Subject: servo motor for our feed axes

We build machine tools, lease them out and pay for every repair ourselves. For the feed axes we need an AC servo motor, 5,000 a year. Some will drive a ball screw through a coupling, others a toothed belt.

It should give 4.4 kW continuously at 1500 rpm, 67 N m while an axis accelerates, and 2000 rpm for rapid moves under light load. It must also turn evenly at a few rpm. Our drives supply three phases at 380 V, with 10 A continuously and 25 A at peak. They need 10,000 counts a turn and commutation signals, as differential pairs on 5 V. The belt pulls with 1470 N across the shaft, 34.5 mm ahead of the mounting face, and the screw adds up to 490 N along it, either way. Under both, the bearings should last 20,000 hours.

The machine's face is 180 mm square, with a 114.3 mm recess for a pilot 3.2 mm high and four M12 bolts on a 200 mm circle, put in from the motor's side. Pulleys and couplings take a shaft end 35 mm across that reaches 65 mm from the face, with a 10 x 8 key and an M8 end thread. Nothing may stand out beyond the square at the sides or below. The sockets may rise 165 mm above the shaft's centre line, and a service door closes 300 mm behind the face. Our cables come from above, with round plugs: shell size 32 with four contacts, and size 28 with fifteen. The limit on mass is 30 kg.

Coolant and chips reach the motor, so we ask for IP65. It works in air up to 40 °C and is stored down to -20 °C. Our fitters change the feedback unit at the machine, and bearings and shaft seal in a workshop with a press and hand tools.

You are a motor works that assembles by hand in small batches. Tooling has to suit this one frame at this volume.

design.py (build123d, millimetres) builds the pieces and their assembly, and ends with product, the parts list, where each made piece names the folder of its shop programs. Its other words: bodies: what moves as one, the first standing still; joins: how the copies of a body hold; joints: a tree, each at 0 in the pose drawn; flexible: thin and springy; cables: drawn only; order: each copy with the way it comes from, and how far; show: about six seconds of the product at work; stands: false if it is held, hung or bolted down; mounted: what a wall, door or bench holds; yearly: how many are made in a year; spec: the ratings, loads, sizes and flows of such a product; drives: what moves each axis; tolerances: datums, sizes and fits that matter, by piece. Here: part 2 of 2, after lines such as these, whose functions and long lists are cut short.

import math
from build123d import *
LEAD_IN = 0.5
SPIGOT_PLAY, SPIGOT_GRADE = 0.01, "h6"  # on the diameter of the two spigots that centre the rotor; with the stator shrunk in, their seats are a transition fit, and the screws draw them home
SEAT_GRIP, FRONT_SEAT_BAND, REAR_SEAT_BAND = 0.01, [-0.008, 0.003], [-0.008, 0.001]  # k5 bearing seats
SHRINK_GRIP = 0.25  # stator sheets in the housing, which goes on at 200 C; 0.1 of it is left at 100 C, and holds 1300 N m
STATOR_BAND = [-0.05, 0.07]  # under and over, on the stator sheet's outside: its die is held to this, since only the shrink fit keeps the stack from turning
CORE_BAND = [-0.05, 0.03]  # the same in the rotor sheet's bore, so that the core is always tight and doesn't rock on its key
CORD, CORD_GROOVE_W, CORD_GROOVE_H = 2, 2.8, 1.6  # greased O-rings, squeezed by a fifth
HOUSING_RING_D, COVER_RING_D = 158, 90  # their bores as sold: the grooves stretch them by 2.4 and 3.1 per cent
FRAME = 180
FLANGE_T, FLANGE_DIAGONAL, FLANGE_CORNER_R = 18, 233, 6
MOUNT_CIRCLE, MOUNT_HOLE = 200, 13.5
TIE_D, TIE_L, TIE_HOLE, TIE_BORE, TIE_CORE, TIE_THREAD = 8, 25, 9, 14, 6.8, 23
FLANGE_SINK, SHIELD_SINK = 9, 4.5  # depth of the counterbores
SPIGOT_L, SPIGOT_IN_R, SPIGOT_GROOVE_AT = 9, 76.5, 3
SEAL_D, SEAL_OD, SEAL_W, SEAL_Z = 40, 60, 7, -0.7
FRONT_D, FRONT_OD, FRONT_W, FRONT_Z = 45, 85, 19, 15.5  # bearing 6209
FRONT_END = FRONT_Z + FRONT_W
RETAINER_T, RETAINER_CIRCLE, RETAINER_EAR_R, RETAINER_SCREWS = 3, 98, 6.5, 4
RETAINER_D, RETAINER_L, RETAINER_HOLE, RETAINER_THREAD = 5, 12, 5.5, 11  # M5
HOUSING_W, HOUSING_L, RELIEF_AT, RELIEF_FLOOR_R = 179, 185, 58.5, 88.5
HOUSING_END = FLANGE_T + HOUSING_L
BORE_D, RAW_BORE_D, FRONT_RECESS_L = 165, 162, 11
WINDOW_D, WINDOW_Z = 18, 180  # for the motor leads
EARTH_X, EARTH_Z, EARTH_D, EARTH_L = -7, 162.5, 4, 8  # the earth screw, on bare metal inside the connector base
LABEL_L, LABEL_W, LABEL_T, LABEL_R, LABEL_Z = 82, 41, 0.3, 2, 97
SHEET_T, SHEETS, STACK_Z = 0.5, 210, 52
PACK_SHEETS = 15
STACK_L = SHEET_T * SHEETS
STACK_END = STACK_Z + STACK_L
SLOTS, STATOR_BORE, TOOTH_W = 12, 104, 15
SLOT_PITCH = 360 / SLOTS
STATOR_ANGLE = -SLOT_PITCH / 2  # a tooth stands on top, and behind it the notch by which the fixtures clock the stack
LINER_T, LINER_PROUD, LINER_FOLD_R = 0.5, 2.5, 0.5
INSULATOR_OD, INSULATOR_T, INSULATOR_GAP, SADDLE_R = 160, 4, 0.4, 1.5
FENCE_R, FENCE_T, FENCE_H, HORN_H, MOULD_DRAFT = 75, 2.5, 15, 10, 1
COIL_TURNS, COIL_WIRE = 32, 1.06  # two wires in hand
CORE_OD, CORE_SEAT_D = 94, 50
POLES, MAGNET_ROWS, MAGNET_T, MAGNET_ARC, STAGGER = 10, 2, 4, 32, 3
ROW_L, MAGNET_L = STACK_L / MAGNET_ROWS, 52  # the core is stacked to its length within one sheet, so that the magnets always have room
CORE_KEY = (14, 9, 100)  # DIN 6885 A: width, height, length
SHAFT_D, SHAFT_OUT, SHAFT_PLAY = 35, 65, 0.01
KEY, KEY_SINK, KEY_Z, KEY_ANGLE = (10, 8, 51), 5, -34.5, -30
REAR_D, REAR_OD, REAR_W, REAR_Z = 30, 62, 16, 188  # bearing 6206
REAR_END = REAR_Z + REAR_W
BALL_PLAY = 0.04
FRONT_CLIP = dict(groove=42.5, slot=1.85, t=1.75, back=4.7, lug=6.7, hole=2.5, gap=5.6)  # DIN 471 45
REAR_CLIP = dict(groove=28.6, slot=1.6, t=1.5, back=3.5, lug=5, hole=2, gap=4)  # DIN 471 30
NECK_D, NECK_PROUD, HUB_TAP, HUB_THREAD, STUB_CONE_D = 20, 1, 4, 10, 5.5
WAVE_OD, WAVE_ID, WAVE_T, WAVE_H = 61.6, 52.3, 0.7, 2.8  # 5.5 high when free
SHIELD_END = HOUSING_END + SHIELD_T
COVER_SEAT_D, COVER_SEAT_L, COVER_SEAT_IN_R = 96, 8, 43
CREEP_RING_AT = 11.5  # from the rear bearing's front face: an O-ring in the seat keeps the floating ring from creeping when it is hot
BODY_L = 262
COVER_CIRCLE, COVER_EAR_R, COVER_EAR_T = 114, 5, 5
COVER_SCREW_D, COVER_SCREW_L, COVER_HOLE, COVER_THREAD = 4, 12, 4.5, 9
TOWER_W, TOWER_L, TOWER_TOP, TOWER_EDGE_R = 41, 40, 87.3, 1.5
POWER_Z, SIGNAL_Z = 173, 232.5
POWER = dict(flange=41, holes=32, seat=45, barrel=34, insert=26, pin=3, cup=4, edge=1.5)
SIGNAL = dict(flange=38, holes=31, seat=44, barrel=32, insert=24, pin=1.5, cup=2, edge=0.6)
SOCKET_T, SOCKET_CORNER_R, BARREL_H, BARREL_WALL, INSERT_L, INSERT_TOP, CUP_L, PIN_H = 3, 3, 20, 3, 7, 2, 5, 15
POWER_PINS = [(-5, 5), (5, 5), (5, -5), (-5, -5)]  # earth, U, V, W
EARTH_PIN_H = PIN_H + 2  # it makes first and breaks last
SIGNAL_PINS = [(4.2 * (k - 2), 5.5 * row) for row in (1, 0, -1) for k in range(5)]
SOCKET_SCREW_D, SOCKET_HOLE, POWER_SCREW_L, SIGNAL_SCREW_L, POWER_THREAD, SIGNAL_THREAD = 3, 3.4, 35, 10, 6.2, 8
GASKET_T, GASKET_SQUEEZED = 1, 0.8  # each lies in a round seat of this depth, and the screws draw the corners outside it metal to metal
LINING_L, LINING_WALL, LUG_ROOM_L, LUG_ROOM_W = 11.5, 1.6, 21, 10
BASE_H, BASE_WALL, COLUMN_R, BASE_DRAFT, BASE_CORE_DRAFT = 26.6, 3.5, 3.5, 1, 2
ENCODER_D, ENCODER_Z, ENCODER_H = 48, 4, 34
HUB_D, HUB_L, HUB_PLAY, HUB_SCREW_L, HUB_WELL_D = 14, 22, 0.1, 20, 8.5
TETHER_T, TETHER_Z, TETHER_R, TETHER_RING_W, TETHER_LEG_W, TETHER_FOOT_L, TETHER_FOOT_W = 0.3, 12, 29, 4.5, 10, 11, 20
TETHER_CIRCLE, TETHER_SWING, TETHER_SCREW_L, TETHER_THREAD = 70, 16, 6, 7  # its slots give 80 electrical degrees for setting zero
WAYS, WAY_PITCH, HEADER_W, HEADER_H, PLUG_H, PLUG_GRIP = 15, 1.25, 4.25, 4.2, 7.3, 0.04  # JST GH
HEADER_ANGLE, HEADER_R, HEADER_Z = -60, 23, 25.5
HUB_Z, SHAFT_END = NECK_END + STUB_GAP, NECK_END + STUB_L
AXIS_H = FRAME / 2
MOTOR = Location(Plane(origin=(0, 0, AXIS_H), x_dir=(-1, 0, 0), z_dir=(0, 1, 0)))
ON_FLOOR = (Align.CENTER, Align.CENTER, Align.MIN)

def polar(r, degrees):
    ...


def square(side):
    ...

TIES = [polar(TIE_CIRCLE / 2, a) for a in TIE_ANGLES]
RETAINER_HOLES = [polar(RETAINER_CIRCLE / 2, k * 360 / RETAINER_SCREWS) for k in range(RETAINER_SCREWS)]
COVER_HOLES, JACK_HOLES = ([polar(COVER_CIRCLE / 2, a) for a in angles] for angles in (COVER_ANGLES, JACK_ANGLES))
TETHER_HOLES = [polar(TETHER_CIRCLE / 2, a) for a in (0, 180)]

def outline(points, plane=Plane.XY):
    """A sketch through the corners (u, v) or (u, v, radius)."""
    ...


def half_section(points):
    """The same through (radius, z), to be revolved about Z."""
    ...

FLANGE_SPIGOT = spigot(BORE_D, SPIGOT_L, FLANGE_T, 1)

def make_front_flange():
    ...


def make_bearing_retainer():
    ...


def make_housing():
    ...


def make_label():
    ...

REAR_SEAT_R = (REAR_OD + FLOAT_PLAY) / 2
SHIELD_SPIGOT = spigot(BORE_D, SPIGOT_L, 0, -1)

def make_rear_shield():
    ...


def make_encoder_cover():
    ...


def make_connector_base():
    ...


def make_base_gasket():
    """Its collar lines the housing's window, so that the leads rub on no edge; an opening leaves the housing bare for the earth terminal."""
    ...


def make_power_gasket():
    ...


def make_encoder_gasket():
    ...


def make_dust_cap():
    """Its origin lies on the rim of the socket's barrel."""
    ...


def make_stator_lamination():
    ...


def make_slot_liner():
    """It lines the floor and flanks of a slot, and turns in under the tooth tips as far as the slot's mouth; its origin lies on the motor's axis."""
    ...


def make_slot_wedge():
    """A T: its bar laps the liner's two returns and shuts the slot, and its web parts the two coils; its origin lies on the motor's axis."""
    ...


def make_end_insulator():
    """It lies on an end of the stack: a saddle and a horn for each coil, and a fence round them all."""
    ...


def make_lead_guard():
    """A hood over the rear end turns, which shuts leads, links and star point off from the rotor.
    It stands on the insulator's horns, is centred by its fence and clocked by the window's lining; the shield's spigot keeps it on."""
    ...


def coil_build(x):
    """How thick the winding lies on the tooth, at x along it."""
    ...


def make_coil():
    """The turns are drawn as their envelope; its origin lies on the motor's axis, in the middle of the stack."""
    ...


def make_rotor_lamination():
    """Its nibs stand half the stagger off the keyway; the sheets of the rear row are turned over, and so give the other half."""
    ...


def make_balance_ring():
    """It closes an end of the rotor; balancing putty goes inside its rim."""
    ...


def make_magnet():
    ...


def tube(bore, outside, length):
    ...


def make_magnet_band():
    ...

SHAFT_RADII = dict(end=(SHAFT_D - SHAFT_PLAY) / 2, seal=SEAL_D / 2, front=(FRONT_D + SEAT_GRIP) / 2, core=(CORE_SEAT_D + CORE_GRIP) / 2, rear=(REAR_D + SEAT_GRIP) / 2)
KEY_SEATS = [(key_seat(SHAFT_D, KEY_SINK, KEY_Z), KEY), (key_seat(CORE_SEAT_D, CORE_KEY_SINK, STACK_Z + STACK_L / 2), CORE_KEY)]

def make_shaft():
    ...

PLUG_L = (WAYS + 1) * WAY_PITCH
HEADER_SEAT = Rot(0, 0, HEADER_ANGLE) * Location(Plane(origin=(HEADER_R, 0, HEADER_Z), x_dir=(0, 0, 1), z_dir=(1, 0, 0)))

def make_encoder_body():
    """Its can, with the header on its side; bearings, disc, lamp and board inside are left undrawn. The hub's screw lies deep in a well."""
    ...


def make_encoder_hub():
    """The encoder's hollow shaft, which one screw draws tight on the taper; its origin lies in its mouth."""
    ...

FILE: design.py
def make_encoder_tether():
    """A ring of spring steel with two legs to the shield and two, across them, to the can: it stops the can from turning, and lets it follow the shaft every other way."""
    t, r, tab = TETHER_T, TETHER_R, ENCODER_Z - TETHER_T
    swing = Edge.make_circle(TETHER_CIRCLE / 2, start_angle=-TETHER_SWING / 2, end_angle=TETHER_SWING / 2)
    with BuildPart() as tether:
        with BuildSketch(Plane.XY.offset(TETHER_Z)):
            Circle(r + t)
            Rectangle(2 * (r + t), TETHER_LEG_W)
            Rectangle(TETHER_LEG_W, 2 * (r + t))
            Circle(r + t - TETHER_RING_W, mode=Mode.SUBTRACT)
        extrude(amount=t)
        with PolarLocations(r + t / 2, 2):
            Box(t, TETHER_LEG_W, TETHER_Z, align=ON_FLOOR)
        with BuildSketch():
            with PolarLocations(r + TETHER_FOOT_L / 2, 2):
                RectangleRounded(TETHER_FOOT_L, TETHER_FOOT_W, 2)
            with PolarLocations(0, 2):
                SlotArc(swing, SOCKET_HOLE, mode=Mode.SUBTRACT)
        extrude(amount=t)
        with Locations((0, 0, tab)):
            with PolarLocations(r + t / 2, 2, 90):
                Box(t, TETHER_LEG_W, TETHER_Z - tab, align=ON_FLOOR)
            with PolarLocations(r - TETHER_FOOT_L / 2, 2, 90):
                Box(TETHER_FOOT_L, TETHER_LEG_W, t, align=ON_FLOOR)
    return tether.part


def make_signal_plug():
    with BuildPart() as shell:
        with Locations((0, 0, 1)):
            Box(PLUG_L, HEADER_W - 1.2 + PLUG_GRIP, PLUG_H - 1, align=ON_FLOOR)
            with Locations((0, HEADER_W / 2 - 0.5)):
                Box(1.4, 1, PLUG_H - 1, align=ON_FLOOR)  # the key
    return shell.part


# ================================================================ bought parts
def socket_shell(socket, pins):
    """Flange, barrel with its key, and insert; the flange's underside lies on z = 0."""
    r, top = socket["barrel"] / 2, SOCKET_T + BARREL_H
    with BuildPart() as shell:
        with BuildSketch():
            RectangleRounded(socket["flange"], socket["flange"], SOCKET_CORNER_R)
            with Locations(square(socket["holes"])):
                Circle(SOCKET_HOLE / 2, mode=Mode.SUBTRACT)
        extrude(amount=SOCKET_T)
        fillet(shell.faces().sort_by(Axis.Z)[-1].outer_wire().edges(), socket["edge"])
        revolve(half_section([(0, -INSERT_L), (socket["insert"] / 2, -INSERT_L), (socket["insert"] / 2, SOCKET_T), (r - 1, SOCKET_T), (r - 1, SOCKET_T + 3), (r, SOCKET_T + 4), (r, top - 1), (r - 1, top),
                              (r - BARREL_WALL + LEAD_IN, top), (r - BARREL_WALL, top - LEAD_IN), (r - BARREL_WALL, SOCKET_T + INSERT_TOP), (0, SOCKET_T + INSERT_TOP)]), Axis.Z)
        with Locations((0, r - BARREL_WALL, SOCKET_T)):
            Box(2.5, 3, BARREL_H - 2, align=ON_FLOOR)
        with Locations([(x, y, -INSERT_L) for x, y in pins]):
            Cylinder(socket["pin"] / 2, top, align=ON_FLOOR, mode=Mode.SUBTRACT)
    return shell.part


def socket_pin(socket, high=PIN_H):
    """A contact: its solder cup lies under the insert and its collar on top."""
    cup, r, face = socket["cup"] / 2, socket["pin"] / 2, SOCKET_T + INSERT_TOP
    with BuildPart() as pin:
        revolve(half_section([(0, -INSERT_L - CUP_L), (cup, -INSERT_L - CUP_L), (cup, -INSERT_L), (r, -INSERT_L), (r, face), (cup, face), (cup, face + 0.8), (r, face + 0.8),
                              (r, high, 0.7 * r), (0, high)]), Axis.Z)
    return pin.part


def bearing_ring(bore, outside, width, inner):
    """One ring of a sealed deep-groove bearing; the seals and the row of balls, drawn as its envelope, are counted to the outer one."""
    r, section, corner, seal = bore / 2, (outside - bore) / 2, 1, (0.6, 1.8)
    land, shoulder, ball = r + 0.32 * section, r + 0.72 * section, 0.3 * section
    lip = land + 2 * BALL_PLAY
    side = [(r, 0, corner), (land, 0)] if inner else [(shoulder, seal[1]), (lip, seal[1]), (lip, seal[0]), (shoulder, seal[0]), (shoulder, 0), (outside / 2, 0, corner)]
    with BuildPart() as ring:
        with BuildSketch(Plane.XZ):
            add(outline(side + [(radius, width - z, *more) for radius, z, *more in side[::-1]]))
            with Locations((r + section / 2, width / 2)):
                Circle(ball + BALL_PLAY * inner, mode=Mode.SUBTRACT if inner else Mode.ADD)
        revolve(axis=Axis.Z)
    return ring.part


def make_shaft_seal():
    """Type AS: its air side lies on z = 0, with a ring groove and a dust lip there, and the sprung lip further in."""
    r, h, w = SEAL_D / 2, (SEAL_OD - SEAL_D) / 2, SEAL_W
    case = [(0.34, 0), (0.4, 0.1), (0.58, 0.1), (0.64, 0), (0.93, 0), (1, 0.1), (1, 0.9), (0.93, 1), (0.76, 1), (0.72, 0.95), (0.72, 0.28)]
    lips = [(0.3, 0.28), (0.25, 0.42), (0.3, 0.56), (0.4, 0.62), (0.4, 0.72), (0.3, 0.76), (0.36, 0.88), (0.3, 0.95), (0.23, 0.95), (0, 0.72), (0.2, 0.28), (0, 0.1), (0, 0.04), (0.2, 0.1), (0.32, 0.1), (0.32, 0)]
    with BuildPart() as seal:
        revolve(half_section([(r + a * h, b * w) for a, b in case] + [(r + a * w, b * w) for a, b in lips]), Axis.Z)
    return seal.part


def o_ring(bore):
    """As it lies in its groove, with that bore."""
    with BuildPart() as ring:
        Torus((bore + CORD) / 2, CORD / 2)
    return ring.part


def circlip(groove, slot, t, back, lug, hole, gap):
    inner, across = groove / 2, gap / 2 + hole
    with BuildPart() as ring:
        with BuildSketch() as flat:
            with Locations((0, 0.2 * back)):
                Circle(inner + 0.8 * back)
            with Locations((-across, -0.6 * inner), (across, -0.6 * inner)):
                Rectangle(2 * hole, inner + lug, align=(Align.CENTER, Align.MAX))
            Circle(inner + lug, mode=Mode.INTERSECT)
            Circle(inner, mode=Mode.SUBTRACT)
            Rectangle(gap, inner + 2 * lug, align=(Align.CENTER, Align.MAX), mode=Mode.SUBTRACT)
            down = math.sqrt((inner + lug - hole) ** 2 - across**2)
            with Locations((-across, -down), (across, -down)):
                Circle(hole / 2, mode=Mode.SUBTRACT)
        extrude(amount=t)
    return ring.part


def make_wave_washer():
    wave = (WAVE_H - WAVE_T) / 2
    rims = [Edge.make_spline([(*polar(d / 2, a), wave + wave * math.cos(math.radians(3 * a))) for a in range(0, 360, 10)], periodic=True) for d in (WAVE_ID, WAVE_OD)]
    with BuildPart() as washer:
        extrude(Face.make_surface_from_curves(*rims), amount=WAVE_T, dir=(0, 0, 1))
    return washer.part


def parallel_key(width, height, length):
    with BuildPart() as key:
        with BuildSketch():
            SlotOverall(length, width)
        extrude(amount=height)
        chamfer(key.faces().filter_by(Axis.Z).edges(), LEAD_IN)
    return key.part


SOCKET_HEADS = {3: (5.5, 2.5), 4: (7, 3), 8: (13, 6)}  # ISO 4762: head, key
PAN_HEADS = {3: (5.6, 2.4), 4: (8, 3.1), 5: (9.5, 3.7)}  # ISO 7045: head, height


def cap_screw(d, length):
    head, key = SOCKET_HEADS[d]
    with BuildPart() as screw:
        revolve(half_section([(0, -length), (0.42 * d, -length), (d / 2, 0.08 * d - length), (d / 2, 0), (head / 2, 0), (head / 2, d, 0.1 * d), (0, d)]), Axis.Z)
        with BuildSketch(Plane.XY.offset(d)):
            RegularPolygon(key / 2, 6, major_radius=False)
        extrude(amount=-0.55 * d, mode=Mode.SUBTRACT)
    return screw.part


def pan_screw(d, length):
    head, high = PAN_HEADS[d]
    with BuildPart() as screw:
        revolve(half_section([(0, -length), (0.38 * d, -length), (d / 2, 0.12 * d - length), (d / 2, 0), (head / 2, 0), (head / 2, high, 0.55 * high), (0, high)]), Axis.Z)
        with BuildSketch(Plane.XY.offset(high)):
            Rectangle(d, 0.22 * d)
            Rectangle(0.22 * d, d)
        extrude(amount=-0.6 * high, mode=Mode.SUBTRACT)
    return screw.part


LUG_T, LUG_BARREL, LUG_NECK, LUG_L = 0.8, 4, 7, 11.8


def make_earth_terminal():
    with BuildPart() as terminal:
        with BuildSketch():
            Circle(4.25)
            Rectangle(LUG_NECK + 0.6, 0.85 * LUG_BARREL, align=(Align.MIN, Align.CENTER))
            Circle(2.15, mode=Mode.SUBTRACT)
        extrude(amount=LUG_T)
        with BuildSketch(Plane.YZ.offset(LUG_NECK)):
            with Locations((0, LUG_BARREL / 2)):
                Circle(LUG_BARREL / 2)
                Circle(LUG_BARREL / 2 - LUG_T, mode=Mode.SUBTRACT)
        extrude(amount=LUG_L - LUG_NECK)
    return terminal.part


WASHER_T, WASHER_ID, WASHER_OD = 0.9, 4.1, 7.6  # DIN 127 B M4, pressed flat
SPLICE_D, SPLICE_L, SPLICE_BORE, SPLICE_DEPTH = 7, 20, 4.4, 6


def make_star_point():
    """The three phase ends, stripped and 5.3 mm2 together, lie in one barrel, are crimped and brazed in it, and get a glass sleeve; its mouth looks along Y."""
    with BuildPart() as splice:
        Cylinder(SPLICE_D / 2, SPLICE_L, rotation=(90, 0, 0))
        fillet(splice.edges().filter_by(GeomType.CIRCLE), 0.8)
        with Locations(Plane.ZX.offset(SPLICE_L / 2)):
            Hole(SPLICE_BORE / 2, SPLICE_DEPTH)
    return splice.part


# ================================================================ places
def on_axis(z, angle=0):
    return MOTOR * Location((0, 0, z), (0, 0, angle))


def forward(x, y, z):
    """With its own Z toward the drive end."""
    return MOTOR * Location((x, y, z), (180, 0, 0))


def backward(x, y, z, angle=0):
    return MOTOR * Location((x, y, z), (0, 0, angle))


def upright(height, z, x=0, y=0):
    """With its own Z up, at that height over the shaft."""
    return MOTOR * Location(Plane(origin=(0, height, z), x_dir=(1, 0, 0), z_dir=(0, 1, 0))) * Pos(x, y)


def tooth(k):
    return STATOR_ANGLE + SLOT_PITCH * (k + 0.5)


def slot(k):
    return STATOR_ANGLE + SLOT_PITCH * k


def pole(row, k):
    return KEY_ANGLE + STAGGER * (0.5 - row) + k * 360 / POLES


def rotor_sheet_place(k):
    """The rear half of the sheets is turned over."""
    return on_axis(STACK_Z + k * SHEET_T, KEY_ANGLE) * (Location() if k < SHEETS / 2 else Location((0, 0, SHEET_T), (180, 0, 0)))


ROTOR = on_axis(0, KEY_ANGLE)
BASE_Y = HOUSING_W / 2
POWER_Y = BASE_Y + BASE_H
SIGNAL_Y = TOWER_TOP
GASKET_SINK = (GASKET_T + GASKET_SQUEEZED) / 2
GROOVE_MIDDLE = SPIGOT_GROOVE_AT + CORD_GROOVE_W / 2
STAR_R, STAR_ANGLE, STAR_Z = 61, tooth(6), STACK_END + 21


# ================================================================ wiring
def station(x, y, z, way):
    """A point of a cable and its direction there, both given in the motor's frame."""
    dx, dy, dz = Vector(way).normalized()
    return ["frame", [-x, z, AXIS_H + y], [-dx, dz, dy]]


def around(r, angle, z, along=0, out=0, back=0):
    """The same by radius and angle; along is counted the way that the angle grows."""
    (cx, cy), (tx, ty) = polar(1, angle), polar(1, angle + 90)
    return station(r * cx, r * cy, z, (along * tx + out * cx, along * ty + out * cy, back))


TAIL_R, TAIL_ANGLE = 63, 2.5  # where the two ends of a coil leave its rear end turn
TAIL_Z = STACK_END + INSULATOR_T + coil_build(TAIL_R)
LINK_D, LEAD_D, WIRE_D = 2, 2.8, 0.8
LEAD_Z, LEAD_TURN, LEAD_SPREAD = STACK_END + 31.5, 8, 3.2  # the leads' level inside the guard, the angle that they run before they turn over, and their places in the window
CUP_Y = POWER_Y - INSERT_L - CUP_L
EARTH_LOOP_R, WIRE_R = 14.5, 37


def link(coil):
    """From the even coil of a pair to the odd one, which is wound the other way round."""
    return [around(TAIL_R, tooth(coil) + TAIL_ANGLE, TAIL_Z, 1, 0, 0.8), around(TAIL_R, tooth(coil + 1) - TAIL_ANGLE, TAIL_Z, 1, 0, -0.8)]


def tail(coil):
    """The angle of a coil's other end, which the link leaves free."""
    return tooth(coil) + (TAIL_ANGLE if coil % 2 else -TAIL_ANGLE)


def run(start, end, r, z):
    """Level stations round the end turns."""
    count, way = max(round(abs(end - start) / 30), 1), math.copysign(1, end - start)
    return [around(r, start + (end - start) * k / count, z, way) for k in range(count + 1)]


def crossover(first, second, level):
    """From a pair of coils to the pair opposite, laced along the fence."""
    way, z = math.copysign(1, second - first), STACK_END + FENCE_H + 1.5 + level * (LINK_D + 0.3)
    return [around(TAIL_R, tail(first), TAIL_Z, way, 0.5, 1), *run(tail(first) + way * 22, tail(second) - way * 22, FENCE_R - 2.5, z), around(TAIL_R, tail(second), TAIL_Z, way, -0.5, -1)]


def to_star(coil, side):
    """From the last coil of a phase into the star point's mouth, on that side of it."""
    out, back = polar(0.6 * LINK_D, side)
    r, z, start = STAR_R + out, STAR_Z + back, tail(coil)
    (x, y), (tx, ty), deep = polar(r, STAR_ANGLE), polar(1, STAR_ANGLE + 90), SPLICE_L / 2 - SPLICE_DEPTH
    between = run(start - 20, STAR_ANGLE + 25, r, z) if start > STAR_ANGLE + 50 else []
    return [around(TAIL_R, start, TAIL_Z, -0.6, 0, 1), *between, *[station(x + at * tx, y + at * ty, z, (-tx, -ty, 0)) for at in (SPLICE_L / 2, deep)]]


def phase_lead(coil, pin, r, window_z):
    """From a phase's first coil to its contact. It turns over at that radius inside the guard; the bow is the slack by which the socket is lifted to be soldered."""
    (x, y), start = POWER_PINS[pin], tail(coil)
    way = math.copysign(1, 90 - start)
    bow = [around(TAIL_R, start, TAIL_Z, -way, 0, 0.3), around((TAIL_R + r) / 2, start - way * LEAD_TURN, (TAIL_Z + LEAD_Z) / 2, 0, (r - TAIL_R) / 20, 1), around(r, start + way, LEAD_Z, way)]
    between = [around(r, 90 - way * 36, LEAD_Z, way)] if abs(90 - start) > 50 else []
    return [*bow, *between, station(way * 14, r + 1, window_z + 0.15 * (LEAD_Z - window_z), (-way, 0.25, -0.04 * (LEAD_Z - window_z))),
            station(way * LEAD_SPREAD, BASE_Y - LINING_L + 2, window_z, (0, 1, 0)), station(way * LEAD_SPREAD, BASE_Y, window_z, (0, 1, -0.1)), station(x, CUP_Y, POWER_Z - y, (0, 1, (POWER_Z - y - window_z) / 30))]


def earth_lead():
    """From its terminal once round the inside of the connector base, for slack, and up to its contact."""
    (x, y), r, low = POWER_PINS[0], EARTH_LOOP_R, BASE_Y + LUG_BARREL / 2
    return [station(EARTH_X + LUG_L, low, EARTH_Z, (1, 0.1, 0)), station(r, low + 1, POWER_Z, (0, 0, 1)), station(0, low + 1, POWER_Z + r, (-1, 0, 0)),
            station(-r, low + 3, POWER_Z + 4, (0, 0.3, -1)), station(x, CUP_Y, POWER_Z - y, (0.9, 1, 0))]


def encoder_wire(k):
    """From way k of the plug round the outside of the encoder's can, with slack to lift the cover off, and up the tower to a contact of the encoder socket."""
    z, (x, y) = SHIELD_END + HEADER_Z + (k - (WAYS - 1) / 2) * WAY_PITCH, SIGNAL_PINS[k]
    return [around(HEADER_R + PLUG_H, HEADER_ANGLE, z, 0, 1), *run(HEADER_ANGLE + 12, 50, WIRE_R, z),
            station(x, COVER_SEAT_D / 2 + 4, (z + SIGNAL_Z - y) / 2, (0, 1, -0.2)), station(x, SIGNAL_Y - INSERT_L - CUP_L, SIGNAL_Z - y, (0, 1, 0))]


if __name__ == "__main__":
    stator_sheet, rotor_sheet, magnet = make_stator_lamination(), make_rotor_lamination(), make_magnet()
    insulator, liner, wedge, coil, ring = make_end_insulator(), make_slot_liner(), make_slot_wedge(), make_coil(), make_balance_ring()
    tie, housing_ring = cap_screw(TIE_D, TIE_L), o_ring(BORE_D - 2 * CORD_GROOVE_H)
    retainer_screw, cover_screw, tether_screw = pan_screw(RETAINER_D, RETAINER_L), cap_screw(COVER_SCREW_D, COVER_SCREW_L), pan_screw(SOCKET_SCREW_D, TETHER_SCREW_L)
    power_screw, signal_screw = pan_screw(SOCKET_SCREW_D, POWER_SCREW_L), pan_screw(SOCKET_SCREW_D, SIGNAL_SCREW_L)
    power_pin, signal_pin = socket_pin(POWER), socket_pin(SIGNAL)
    assembly = Compound(children=[
        on_axis(FLANGE_T) * make_housing(),  # Housing-1
        on_axis(0) * make_front_flange(),  # Front flange-1
        on_axis(HOUSING_END) * make_rear_shield(),  # Rear shield-1
        on_axis(SHIELD_END) * make_encoder_cover(),  # Encoder cover-1
        *[forward(x, y, FLANGE_SINK) * tie for x, y in TIES],  # Flange screw
        *[backward(x, y, SHIELD_END - SHIELD_SINK) * tie for x, y in TIES],  # Shield screw
        *[backward(x, y, SHIELD_END + COVER_EAR_T) * cover_screw for x, y in COVER_HOLES],  # Cover screw
        *[on_axis(z) * housing_ring for z in (FLANGE_T + GROOVE_MIDDLE, HOUSING_END - GROOVE_MIDDLE)],  # Housing O-ring
        on_axis(SHIELD_END + GROOVE_MIDDLE) * o_ring(COVER_SEAT_D - 2 * CORD_GROOVE_H),  # Cover O-ring-1
        upright(HOUSING_W / 2, LABEL_Z) * make_label(),  # Label-1
        on_axis(SEAL_Z) * make_shaft_seal(),  # Shaft seal-1
        on_axis(FRONT_Z) * bearing_ring(FRONT_D, FRONT_OD, FRONT_W, False),  # Front bearing outer ring-1
        on_axis(FRONT_Z) * bearing_ring(FRONT_D, FRONT_OD, FRONT_W, True),  # Front bearing inner ring-1
        on_axis(FRONT_END) * make_bearing_retainer(),  # Bearing retainer-1
        *[backward(x, y, FRONT_END + RETAINER_T) * retainer_screw for x, y in RETAINER_HOLES],  # Retainer screw
        on_axis(REAR_Z) * bearing_ring(REAR_D, REAR_OD, REAR_W, False),  # Rear bearing outer ring-1
        on_axis(REAR_Z) * bearing_ring(REAR_D, REAR_OD, REAR_W, True),  # Rear bearing inner ring-1
        on_axis(REAR_END) * make_wave_washer(),  # Wave washer-1
        on_axis(REAR_Z + CREEP_RING_AT) * o_ring(2 * (REAR_SEAT_R + CORD_GROOVE_H - CORD)),  # Bearing O-ring-1
        *[on_axis(STACK_Z + k * SHEET_T, STATOR_ANGLE) * stator_sheet for k in range(SHEETS)],  # Stator lamination
        *[place * insulator for place in (on_axis(STACK_Z, STATOR_ANGLE) * Rot(180, 0, 0), on_axis(STACK_END, STATOR_ANGLE))],  # End insulator
        *[on_axis(STACK_Z - LINER_PROUD, slot(k)) * liner for k in range(SLOTS)],  # Slot liner
        *[on_axis(STACK_Z + STACK_L / 2, tooth(k)) * coil for k in range(SLOTS)],  # Coil
        *[on_axis(STACK_Z - INSULATOR_T, slot(k)) * wedge for k in range(SLOTS)],  # Slot wedge
        on_axis(STAR_Z, STAR_ANGLE) * Pos(STAR_R, 0) * make_star_point(),  # Star point-1
        on_axis(STACK_END + HORN_H) * make_lead_guard(),  # Lead guard-1
        ROTOR * make_shaft(),  # Shaft-1
        ROTOR * Location(KEY_SEATS[0][0]) * parallel_key(*KEY),  # Drive key-1
        ROTOR * Location(KEY_SEATS[1][0]) * parallel_key(*CORE_KEY),  # Core key-1
        *[rotor_sheet_place(k) * rotor_sheet for k in range(SHEETS)],  # Rotor lamination
        *[place * ring for place in (forward(0, 0, STACK_Z), on_axis(STACK_END))],  # Balance ring
        *[on_axis(STACK_Z + (row + 0.5) * ROW_L, pole(row, k) - MAGNET_ARC / 2) * magnet for row in range(MAGNET_ROWS) for k in range(POLES)],  # Magnet
        on_axis(STACK_Z) * make_magnet_band(),  # Magnet band-1
        on_axis(FRONT_Z - FRONT_CLIP["t"]) * circlip(**FRONT_CLIP),  # Front circlip-1
        on_axis(REAR_END) * circlip(**REAR_CLIP),  # Rear circlip-1
        on_axis(HUB_Z) * make_encoder_hub(),  # Encoder hub-1
        on_axis(HUB_Z + HUB_L) * cap_screw(HUB_TAP, HUB_SCREW_L),  # Hub screw-1
        on_axis(SHIELD_END) * make_encoder_body(),  # Encoder body-1
        on_axis(SHIELD_END) * make_encoder_tether(),  # Encoder tether-1
        *[backward(x, y, SHIELD_END + TETHER_T) * tether_screw for x, y in TETHER_HOLES],  # Tether screw
        on_axis(SHIELD_END) * HEADER_SEAT * make_signal_plug(),  # Signal plug-1
        upright(BASE_Y, EARTH_Z, EARTH_X) * make_earth_terminal(),  # Earth terminal-1
        upright(BASE_Y + LUG_T, EARTH_Z, EARTH_X) * tube(WASHER_ID, WASHER_OD, WASHER_T),  # Earth washer-1
        upright(BASE_Y + LUG_T + WASHER_T, EARTH_Z, EARTH_X) * pan_screw(EARTH_D, EARTH_L),  # Earth screw-1
        upright(BASE_Y + GASKET_SQUEEZED - GASKET_SINK, POWER_Z) * make_base_gasket(),  # Base gasket-1
        upright(BASE_Y, POWER_Z) * make_connector_base(),  # Connector base-1
        upright(POWER_Y - GASKET_SINK, POWER_Z) * make_power_gasket(),  # Power gasket-1
        upright(POWER_Y, POWER_Z) * socket_shell(POWER, POWER_PINS),  # Power socket-1
        upright(POWER_Y, POWER_Z, *POWER_PINS[0]) * socket_pin(POWER, EARTH_PIN_H),  # Earth contact-1
        *[upright(POWER_Y, POWER_Z, x, y) * power_pin for x, y in POWER_PINS[1:]],  # Power contact
        *[upright(POWER_Y + SOCKET_T, POWER_Z, x, y) * power_screw for x, y in square(POWER["holes"])],  # Power socket screw
        upright(POWER_Y + SOCKET_T + BARREL_H, POWER_Z) * make_dust_cap(),  # Dust cap-1
        upright(SIGNAL_Y - GASKET_SINK, SIGNAL_Z) * make_encoder_gasket(),  # Encoder gasket-1
        upright(SIGNAL_Y, SIGNAL_Z) * socket_shell(SIGNAL, SIGNAL_PINS),  # Encoder socket-1
        *[upright(SIGNAL_Y, SIGNAL_Z, x, y) * signal_pin for x, y in SIGNAL_PINS],  # Encoder contact
        *[upright(SIGNAL_Y + SOCKET_T, SIGNAL_Z, x, y) * signal_screw for x, y in square(SIGNAL["holes"])],  # Encoder socket screw
    ])


def copies(name, count):
    return [f"{name}-{k + 1}" for k in range(count)]


def put(names, way=None, travel=0, **more):
    """A step of the assembly: one copy or several, from that side."""
    return {"put": [names] if isinstance(names, str) else names, **({"from": way, "travel": travel} if way else {}), **more}


def piled(names, travel):
    return [put(names[0]), *[put(name, REAR, travel) for name in names[1:]]]


def packs(core, sheets):
    """A core's sheets are bonded in packs, which are then piled to its length."""
    return [{"group": f"{core} pack {k + 1}", "steps": piled(sheets[k * PACK_SHEETS:(k + 1) * PACK_SHEETS], 2)} for k in range(SHEETS // PACK_SHEETS)]


def stacked(groups):
    return piled([f"@{pack['group']}" for pack in groups], 10)


def outward(angle):
    x, y = polar(1, angle)
    return [-x, 0, y]


FRONT, REAR, ABOVE = [0, -1, 0], [0, 1, 0], [0, 0, 1]
STATOR_SHEETS, ROTOR_SHEETS = copies("Stator lamination", SHEETS), copies("Rotor lamination", SHEETS)
MAGNETS, COILS, LINERS, WEDGES = copies("Magnet", POLES * MAGNET_ROWS), copies("Coil", SLOTS), copies("Slot liner", SLOTS), copies("Slot wedge", SLOTS)
ROW_SHEETS = SHEETS // MAGNET_ROWS
STATOR_PACKS, ROTOR_PACKS = packs("stator", STATOR_SHEETS), packs("rotor", ROTOR_SHEETS)
FRONT_BEARING = f"deep groove ball bearing 6209-2RS C3, {FRONT_D} x {FRONT_OD} x {FRONT_W}"
REAR_BEARING = f"deep groove ball bearing 6206-2RS C3, {REAR_D} x {REAR_OD} x {REAR_W}"
POWER_SOCKET = "round flanged power socket, shell size 32, 3 pins and a leading earth contact that is bonded to the shell, 500 V, 25 A, IP65"
SIGNAL_SOCKET = "round flanged signal socket, shell size 28, 15 pins, 5 A, IP65"
ENCODER = "optical hollow-shaft encoder, 48 mm, 2500 lines, A B Z and 10-pole U V W by RS-422 line drivers, 5 V 0.2 A, to 100 C, own bearings, taper 9 at 1:10, spring tether"
ENCODER_PARTS = ["Encoder body-1", "Encoder hub-1", "Encoder tether-1"]
LOCKED = [("Flange screw", len(TIES), "Housing-1"), ("Shield screw", len(TIES), "Housing-1"), ("Power socket screw", 4, "Housing-1"),
          ("Retainer screw", RETAINER_SCREWS, "Front flange-1"), ("Cover screw", len(COVER_HOLES), "Rear shield-1"), ("Tether screw", len(TETHER_HOLES), "Rear shield-1"),
          ("Encoder socket screw", 4, "Encoder cover-1"), ("Hub screw", 1, "Shaft-1")]
WIRE_COLOURS = ["green", "grey", "blue", "white", "red", "brown", "orange", "violet", "yellow", "pink", "tan", "black", "cyan", "olive", "silver"]

product = {
    "name": "AC servo motor, 180 frame, 4.4 kW",
    "yearly": 5000,
    "pieces": {
        "Housing": {"folder": "housing", "material": "aluminium 6063-T6", "finish": "black paint"},
        "Front flange": {"folder": "front_flange", "material": "aluminium A356", "finish": "aluminium", "inside": "black paint"},  # all its cast faces are black, and the turned ones bright
        "Rear shield": {"folder": "rear_shield", "material": "aluminium A356", "finish": "black paint"},
        "Encoder cover": {"folder": "encoder_cover", "material": "aluminium A380", "finish": "black paint"},
        "Connector base": {"folder": "connector_base", "material": "aluminium A380", "finish": "black paint"},
        "Shaft": {"folder": "shaft", "material": "steel C45", "finish": "bright steel"},
        "Stator lamination": {"folder": "stator_lamination", "material": "electrical steel M400-50A", "finish": "grey steel"},
        "Rotor lamination": {"folder": "rotor_lamination", "material": "electrical steel M400-50A", "finish": "grey steel"},
        "Balance ring": {"folder": "balance_ring", "material": "aluminium 6061-T6", "finish": "aluminium"},
        "Bearing retainer": {"folder": "bearing_retainer", "material": "structural steel S355", "finish": "zinc steel"},
        "End insulator": {"folder": "end_insulator", "material": "PBT-GF30 V0", "finish": "#d9cfb4 plastic"},
        "Slot liner": {"folder": "slot_liner", "material": "aramid paper", "finish": "white plastic"},
        "Slot wedge": {"folder": "slot_wedge", "material": "pultruded GRP", "finish": "#e0c878 plastic"},
        "Lead guard": {"folder": "lead_guard", "material": "PBT-GF30 V0", "finish": "#d9cfb4 plastic"},
        "Base gasket": {"folder": "base_gasket", "material": "rubber NBR", "finish": "black rubber"},
        "Power gasket": {"folder": "power_gasket", "material": "rubber NBR", "finish": "black rubber"},
        "Encoder gasket": {"folder": "encoder_gasket", "material": "rubber NBR", "finish": "black rubber"},
        "Dust cap": {"folder": "dust_cap", "material": "LDPE", "finish": "white plastic", "flexible": True},
        "Label": {"folder": "label", "material": "aluminium 1050-H14", "finish": "aluminium"},
        "Coil": {"bought": f"enamelled copper winding wire 2 x {COIL_WIRE}, class F, {COIL_TURNS} turns, 380 V 10 A", "material": "copper", "finish": "copper", "grams": 148},
        "Star point": {"bought": "bare copper parallel splice 4-6 mm2, one barrel, in class F glass fibre sleeving", "material": "copper", "finish": "white cloth", "grams": 2},
        "Magnet": {"bought": f"neodymium arc magnet N38SH, R51 x R47 x {MAGNET_L}, {MAGNET_ARC} degrees", "material": "neodymium", "finish": "nickel", "grams": 42},
        "Magnet band": {"bought": "glass fibre banding tape with epoxy, 0.3 thick", "material": "glass fibre", "finish": "#c9c48a plastic", "grams": 19},
        "Front bearing outer ring": {"bought": FRONT_BEARING, "material": "bearing steel 100Cr6", "finish": "steel", "grams": 285},
        "Front bearing inner ring": {"bought": FRONT_BEARING, "material": "bearing steel 100Cr6", "finish": "steel", "grams": 130},
        "Rear bearing outer ring": {"bought": REAR_BEARING, "material": "bearing steel 100Cr6", "finish": "steel", "grams": 140},
        "Rear bearing inner ring": {"bought": REAR_BEARING, "material": "bearing steel 100Cr6", "finish": "steel", "grams": 60},
        "Wave washer": {"bought": "wave spring washer for bearing 6206, 61.6 x 52.3 x 0.7, 120 N", "material": "spring steel", "finish": "bright steel", "grams": 4.6},
        "Front circlip": {"bought": "shaft circlip DIN 471 45 x 1.75, groove 42.5 x 1.85", "material": "spring steel", "finish": "blackened spring steel", "grams": 7.2, "flexible": True},
        "Rear circlip": {"bought": "shaft circlip DIN 471 30 x 1.5, groove 28.6 x 1.6", "material": "spring steel", "finish": "blackened spring steel", "grams": 3.3, "flexible": True},
        "Drive key": {"bought": "parallel key DIN6885 A 10 x 8 x 51, steel C45", "material": "steel C45", "finish": "bright steel", "grams": 31},
        "Core key": {"bought": "parallel key DIN6885 A 14 x 9 x 100, steel C45", "material": "steel C45", "finish": "bright steel", "grams": 96},
        "Shaft seal": {"bought": f"rotary shaft seal {SEAL_D} x {SEAL_OD} x {SEAL_W}, type AS, nbr", "material": "rubber NBR", "finish": "black rubber", "grams": 23},
        "Housing O-ring": {"bought": f"ORING {HOUSING_RING_D}x{CORD}"},
        "Cover O-ring": {"bought": f"ORING {COVER_RING_D}x{CORD}"},
        "Bearing O-ring": {"bought": f"ORING {REAR_OD}x{CORD}"},
        "Encoder body": {"bought": ENCODER, "material": "aluminium", "finish": "aluminium", "grams": 115},
        "Encoder hub": {"bought": ENCODER, "material": "stainless steel 303", "finish": "steel", "grams": 20},
        "Encoder tether": {"bought": ENCODER, "material": "stainless spring steel 301", "finish": "steel", "grams": 4, "flexible": True},
        "Signal plug": {"bought": "JST GH plug GHR-15V-S with crimp contacts, 15 ways, 1 A", "material": "PBT", "finish": "white plastic", "grams": 0.5},
        "Power socket": {"bought": POWER_SOCKET, "material": "zinc alloy, phenolic insert", "finish": "black paint", "grams": 62},
        "Power contact": {"bought": POWER_SOCKET, "material": "brass", "finish": "gold", "grams": 1.8},
        "Earth contact": {"bought": POWER_SOCKET, "material": "brass", "finish": "gold", "grams": 1.9},
        "Encoder socket": {"bought": SIGNAL_SOCKET, "material": "zinc alloy, phenolic insert", "finish": "black paint", "grams": 55},
        "Encoder contact": {"bought": SIGNAL_SOCKET, "material": "brass", "finish": "gold", "grams": 0.5},
        "Earth terminal": {"bought": "crimp ring terminal M4, bare, 1.5-2.5 mm2", "material": "copper, tinned", "finish": "tin", "grams": 0.7},
        "Earth washer": {"bought": "spring lock washer M4, DIN 127 B, 4.1 x 7.6 x 0.9", "material": "spring steel", "finish": "zinc steel", "grams": 0.2},
        "Earth screw": {"bought": f"ISO7045 M{EARTH_D}x{EARTH_L}"},
        "Flange screw": {"bought": f"ISO4762 M{TIE_D}x{TIE_L}", "finish": "blackened steel"},
        "Shield screw": {"bought": f"ISO4762 M{TIE_D}x{TIE_L}", "finish": "blackened steel"},
        "Cover screw": {"bought": f"ISO4762 M{COVER_SCREW_D}x{COVER_SCREW_L}", "finish": "blackened steel"},
        "Retainer screw": {"bought": f"ISO7045 M{RETAINER_D}x{RETAINER_L}"},
        "Hub screw": {"bought": f"ISO4762 M{HUB_TAP}x{HUB_SCREW_L}"},
        "Tether screw": {"bought": f"ISO7045 M{SOCKET_SCREW_D}x{TETHER_SCREW_L}"},
        "Power socket screw": {"bought": f"ISO7045 M{SOCKET_SCREW_D}x{POWER_SCREW_L}", "finish": "nickel"},
        "Encoder socket screw": {"bought": f"ISO7045 M{SOCKET_SCREW_D}x{SIGNAL_SCREW_L}", "finish": "nickel"},
    },

    "bodies": {
        "frame": ["Housing-1"],
        "rotor": ["Shaft-1", "Drive key-1", "Core key-1", *ROTOR_SHEETS, *copies("Balance ring", 2), *MAGNETS, "Magnet band-1", "Front bearing inner ring-1", "Rear bearing inner ring-1",
                  "Front circlip-1", "Rear circlip-1", "Encoder hub-1", "Hub screw-1"],
    },
    "joins": [
        # both stacks are bonded by the sheets' own varnish
        *[[a, b, "glue"] for stack in (STATOR_SHEETS, ROTOR_SHEETS) for a, b in zip(stack, stack[1:])],
        *[[sheet, "Housing-1", "press"] for sheet in STATOR_SHEETS],
        *[[sheet, "Shaft-1", "press"] for sheet in ROTOR_SHEETS],
        # the impregnating resin bonds coils, liners, wedges, insulators and sheets wherever they meet; one join is named for each
        ["End insulator-1", STATOR_SHEETS[0], "glue"], ["End insulator-2", STATOR_SHEETS[-1], "glue"],
        *[[winding, end, "tie"] for winding in COILS for end in copies("End insulator", 2)],
        *[[film, winding, "glue"] for film, winding in zip(LINERS, COILS)],
        *[[strip, film, "glue"] for strip, film in zip(WEDGES, LINERS)],
        ["Lead guard-1", "End insulator-2", "glue"],
        # a magnet is glued to all the sheets of its row, not only to the middle one
        *[[tile, ROTOR_SHEETS[k // POLES * ROW_SHEETS + ROW_SHEETS // 2], "glue"] for k, tile in enumerate(MAGNETS)],
        *[["Magnet band-1", tile, "glue"] for tile in MAGNETS],
        *[[name, "Shaft-1", "press"] for name in ("Balance ring-1", "Balance ring-2", "Drive key-1", "Core key-1", "Front bearing inner ring-1", "Rear bearing inner ring-1")],
        ["Balance ring-1", ROTOR_SHEETS[0], "glue"], ["Balance ring-2", ROTOR_SHEETS[-1], "glue"],
        ["Front circlip-1", "Shaft-1", "snap"], ["Rear circlip-1", "Shaft-1", "snap"],
        ["Shaft seal-1", "Front flange-1", "press"],
        # thread locker
        *[[screw, piece, "glue"] for name, count, piece in LOCKED for screw in copies(name, count)],
        ["Signal plug-1", "Encoder body-1", "press"],
        ["Dust cap-1", "Power socket-1", "press"], ["Label-1", "Housing-1", "glue"],
    ],
    "joints": [{"name": "shaft", "type": "hinge", "on": "frame", "moves": "rotor", "at": [0, FRONT_Z + FRONT_W / 2, AXIS_H], "axis": FRONT}],
    "drives": [{"joint": "shaft", "by": ["Coil-1", "Magnet-1"], "rated": 27, "peak": 67, "speed": 12000, "brake": False}],
    # Power rail: the drive's U, V, W, to 380 V, 10 A rated and 25 A peak, on power contacts 2, 3, 4. A 2.5 mm2 lead runs from each to the first of its
    #   phase's four coils, sleeved links join these in series, and the last ends meet in the star point. Contact 1 is earth: it is bonded to the socket's shell,
    #   and its lead ends on the housing, on a screw of its own. Bare joint faces and their screws carry earth on to flange, shield and cover.
    # Encoder rail: the drive's 5 V, 0.2 A, on encoder contacts 5 and 12, through the signal plug to the encoder.
    # Feedback: A, B, Z, U, V, W as six RS-422 pairs from the encoder, through the signal plug, to the other encoder contacts; 15 is the screen.
    # The motor has no brake, fan or thermistor. Breaker, the overload trip that guards the winding, and the contactor that the stop button drops are in the cabinet, with the drive.
    # Links and star point are laced to the end turns and set in the resin, and the leads are laced to them under the guard; the lacing cord is left out
    "cables": [
        {"d": LEAD_D, "finish": "#9acd32 plastic", "through": earth_lead()},
        {"d": LEAD_D, "finish": "red plastic", "through": phase_lead(1, 1, 59, WINDOW_Z - LEAD_SPREAD)},
        {"d": LEAD_D, "finish": "yellow plastic", "through": phase_lead(2, 2, 68, WINDOW_Z + LEAD_SPREAD)},
        {"d": LEAD_D, "finish": "blue plastic", "through": phase_lead(5, 3, 64, WINDOW_Z)},
        *[{"d": LINK_D, "finish": "copper", "through": link(k)} for k in range(0, SLOTS, 2)],
        *[{"d": LINK_D, "finish": colour, "through": crossover(first, second, level)} for level, (first, second, colour) in enumerate(((0, -6, "red plastic"), (3, 9, "yellow plastic"), (4, 10, "blue plastic")))],
        *[{"d": LINK_D, "finish": "white plastic", "through": to_star(*end)} for end in ((7, 270), (8, 30), (11, 150))],
        *[{"d": WIRE_D, "finish": f"{WIRE_COLOURS[k]} plastic", "through": encoder_wire(k)} for k in range(WAYS)],
    ],
    "order": [
        *STATOR_PACKS, *ROTOR_PACKS,
        *stacked(STATOR_PACKS), put(LINERS, REAR, 110), put("End insulator-1", FRONT, 20), put("End insulator-2", REAR, 20),
        put(COILS, in_place="wound"), put(WEDGES, REAR, 125), put("Star point-1", REAR, 20),
        put("Housing-1", FRONT, 168),  # heated, and lowered over the wound stator with its notch on top
        put("Base gasket-1", ABOVE, 15), put("Earth terminal-1", ABOVE, 10), put("Earth washer-1", ABOVE, 10), put("Earth screw-1", ABOVE, 15),
        put("Connector base-1", ABOVE, 25), put("Power gasket-1", ABOVE, 10),
        put(["Power socket-1", "Earth contact-1", *copies("Power contact", len(POWER_PINS) - 1)], ABOVE, 20), put(copies("Power socket screw", 4), ABOVE, 45),
        put("Lead guard-1", REAR, 40),  # the leads' slack is first drawn back and laced, through the open rear end
        {"group": "shaft", "steps": [put("Shaft-1"), put("Balance ring-1", REAR, 185), put("Core key-1", outward(KEY_ANGLE), 15)]},
        {"group": "rotor", "steps": [
            *stacked(ROTOR_PACKS), put("@shaft", FRONT, 175),
            *[put([MAGNETS[row * POLES + k]], outward(pole(row, k)), 6) for row in range(MAGNET_ROWS) for k in range(POLES)], put("Balance ring-2", REAR, 70),
            put("Magnet band-1", in_place="wound"), put(["Rear bearing inner ring-1", "Rear bearing outer ring-1"], REAR, 40), put("Rear circlip-1", REAR, 25)]},
        {"group": "drive end", "steps": [
            put("Front flange-1"), put("Housing O-ring-1", REAR, 20), put(["Front bearing outer ring-1", "Front bearing inner ring-1"], REAR, 25),
            put("Bearing retainer-1", REAR, 10), put(copies("Retainer screw", RETAINER_SCREWS), REAR, 20),
            put("@rotor", REAR, 110),  # pressed in while a sleeve through the seal's bore backs the inner ring
            put("Front circlip-1", FRONT, 85), put("Shaft seal-1", FRONT, 80)]},
        put("@drive end", FRONT, 206), put(copies("Flange screw", len(TIES)), FRONT, 40),
        {"group": "rear end", "steps": [
            put("Rear shield-1"), put("Housing O-ring-2", FRONT, 20), put("Cover O-ring-1", REAR, 15), put("Wave washer-1", FRONT, 25), put("Bearing O-ring-1", FRONT, 20)]},
        put("@rear end", REAR, 45), put(copies("Shield screw", len(TIES)), REAR, 40),
        put(ENCODER_PARTS, REAR, 20), put("Hub screw-1", REAR, 40),  # with the index mark on its hub toward the keyway
        # winding current holds the rotor while a test lead reads the encoder and its can is turned to zero; only then do the tether's screws go in
        put(copies("Tether screw", len(TETHER_HOLES)), REAR, 40), put("Signal plug-1", outward(HEADER_ANGLE), 10),
        {"group": "cover", "steps": [  # with its wires soldered; the signal plug at their end goes in just before it
            put("Encoder cover-1"), put("Encoder gasket-1", ABOVE, 10), put(["Encoder socket-1", *copies("Encoder contact", WAYS)], ABOVE, 20), put(copies("Encoder socket screw", 4), ABOVE, 35)]},
        put("@cover", REAR, 35), put(copies("Cover screw", len(COVER_HOLES)), REAR, 60),
        put("Drive key-1", outward(KEY_ANGLE), 15), put("Label-1", ABOVE, 10), put("Dust cap-1", ABOVE, 20),
    ],
    "show": [{"move": {"shaft": 90}, "seconds": 1}, {"move": {"shaft": 180}, "seconds": 1}, {"move": {"shaft": 1080}, "seconds": 2.5, "steady": True}, {"move": {"shaft": 720}, "seconds": 1.5}],
    "tolerances": {
        "Stator lamination": {"features": [{"at": [(BORE_D + SHRINK_GRIP) / 2, 0, SHEET_T / 2], "size": STATOR_BAND}]},
        "Rotor lamination": {"features": [{"at": [0, CORE_SEAT_D / 2, SHEET_T / 2], "size": CORE_BAND}]},
        **{piece: {"features": [{"at": [side[0][0], 0, (a[1] + b[1]) / 2], "size": SPIGOT_GRADE} for a, b in (side[:2], side[4:6])]}
           for piece, side in (("Front flange", FLANGE_SPIGOT), ("Rear shield", SHIELD_SPIGOT))},
        "Shaft": {"features": [{"at": [SHAFT_RADII["front"], 0, FRONT_Z + FRONT_W / 2], "size": FRONT_SEAT_BAND},
                               {"at": [SHAFT_RADII["rear"], 0, REAR_Z + REAR_W / 2], "size": REAR_SEAT_BAND}]},
    },
    # in use it is bolted to a machine by its flange
    "stands": False,
    "mounted": ["Front flange-1"],
    "spec": {
        "size": [FRAME, BODY_L + SHAFT_OUT, 236], "grams": 25500, "volts": 380, "watts": 4400, "ip": 65, "mates": [["Front flange-1", f"PCD {MOUNT_CIRCLE}"]],
        "loads": [{"joint": "shaft", "newton_metres": 67}, {"on": "Shaft-1", "newtons": 1470, "way": [0, 0, -1], "at": [0, KEY_Z, AXIS_H]},
                  {"on": "Shaft-1", "newtons": 490, "way": REAR, "at": [0, -SHAFT_OUT, AXIS_H]}],
    },
}
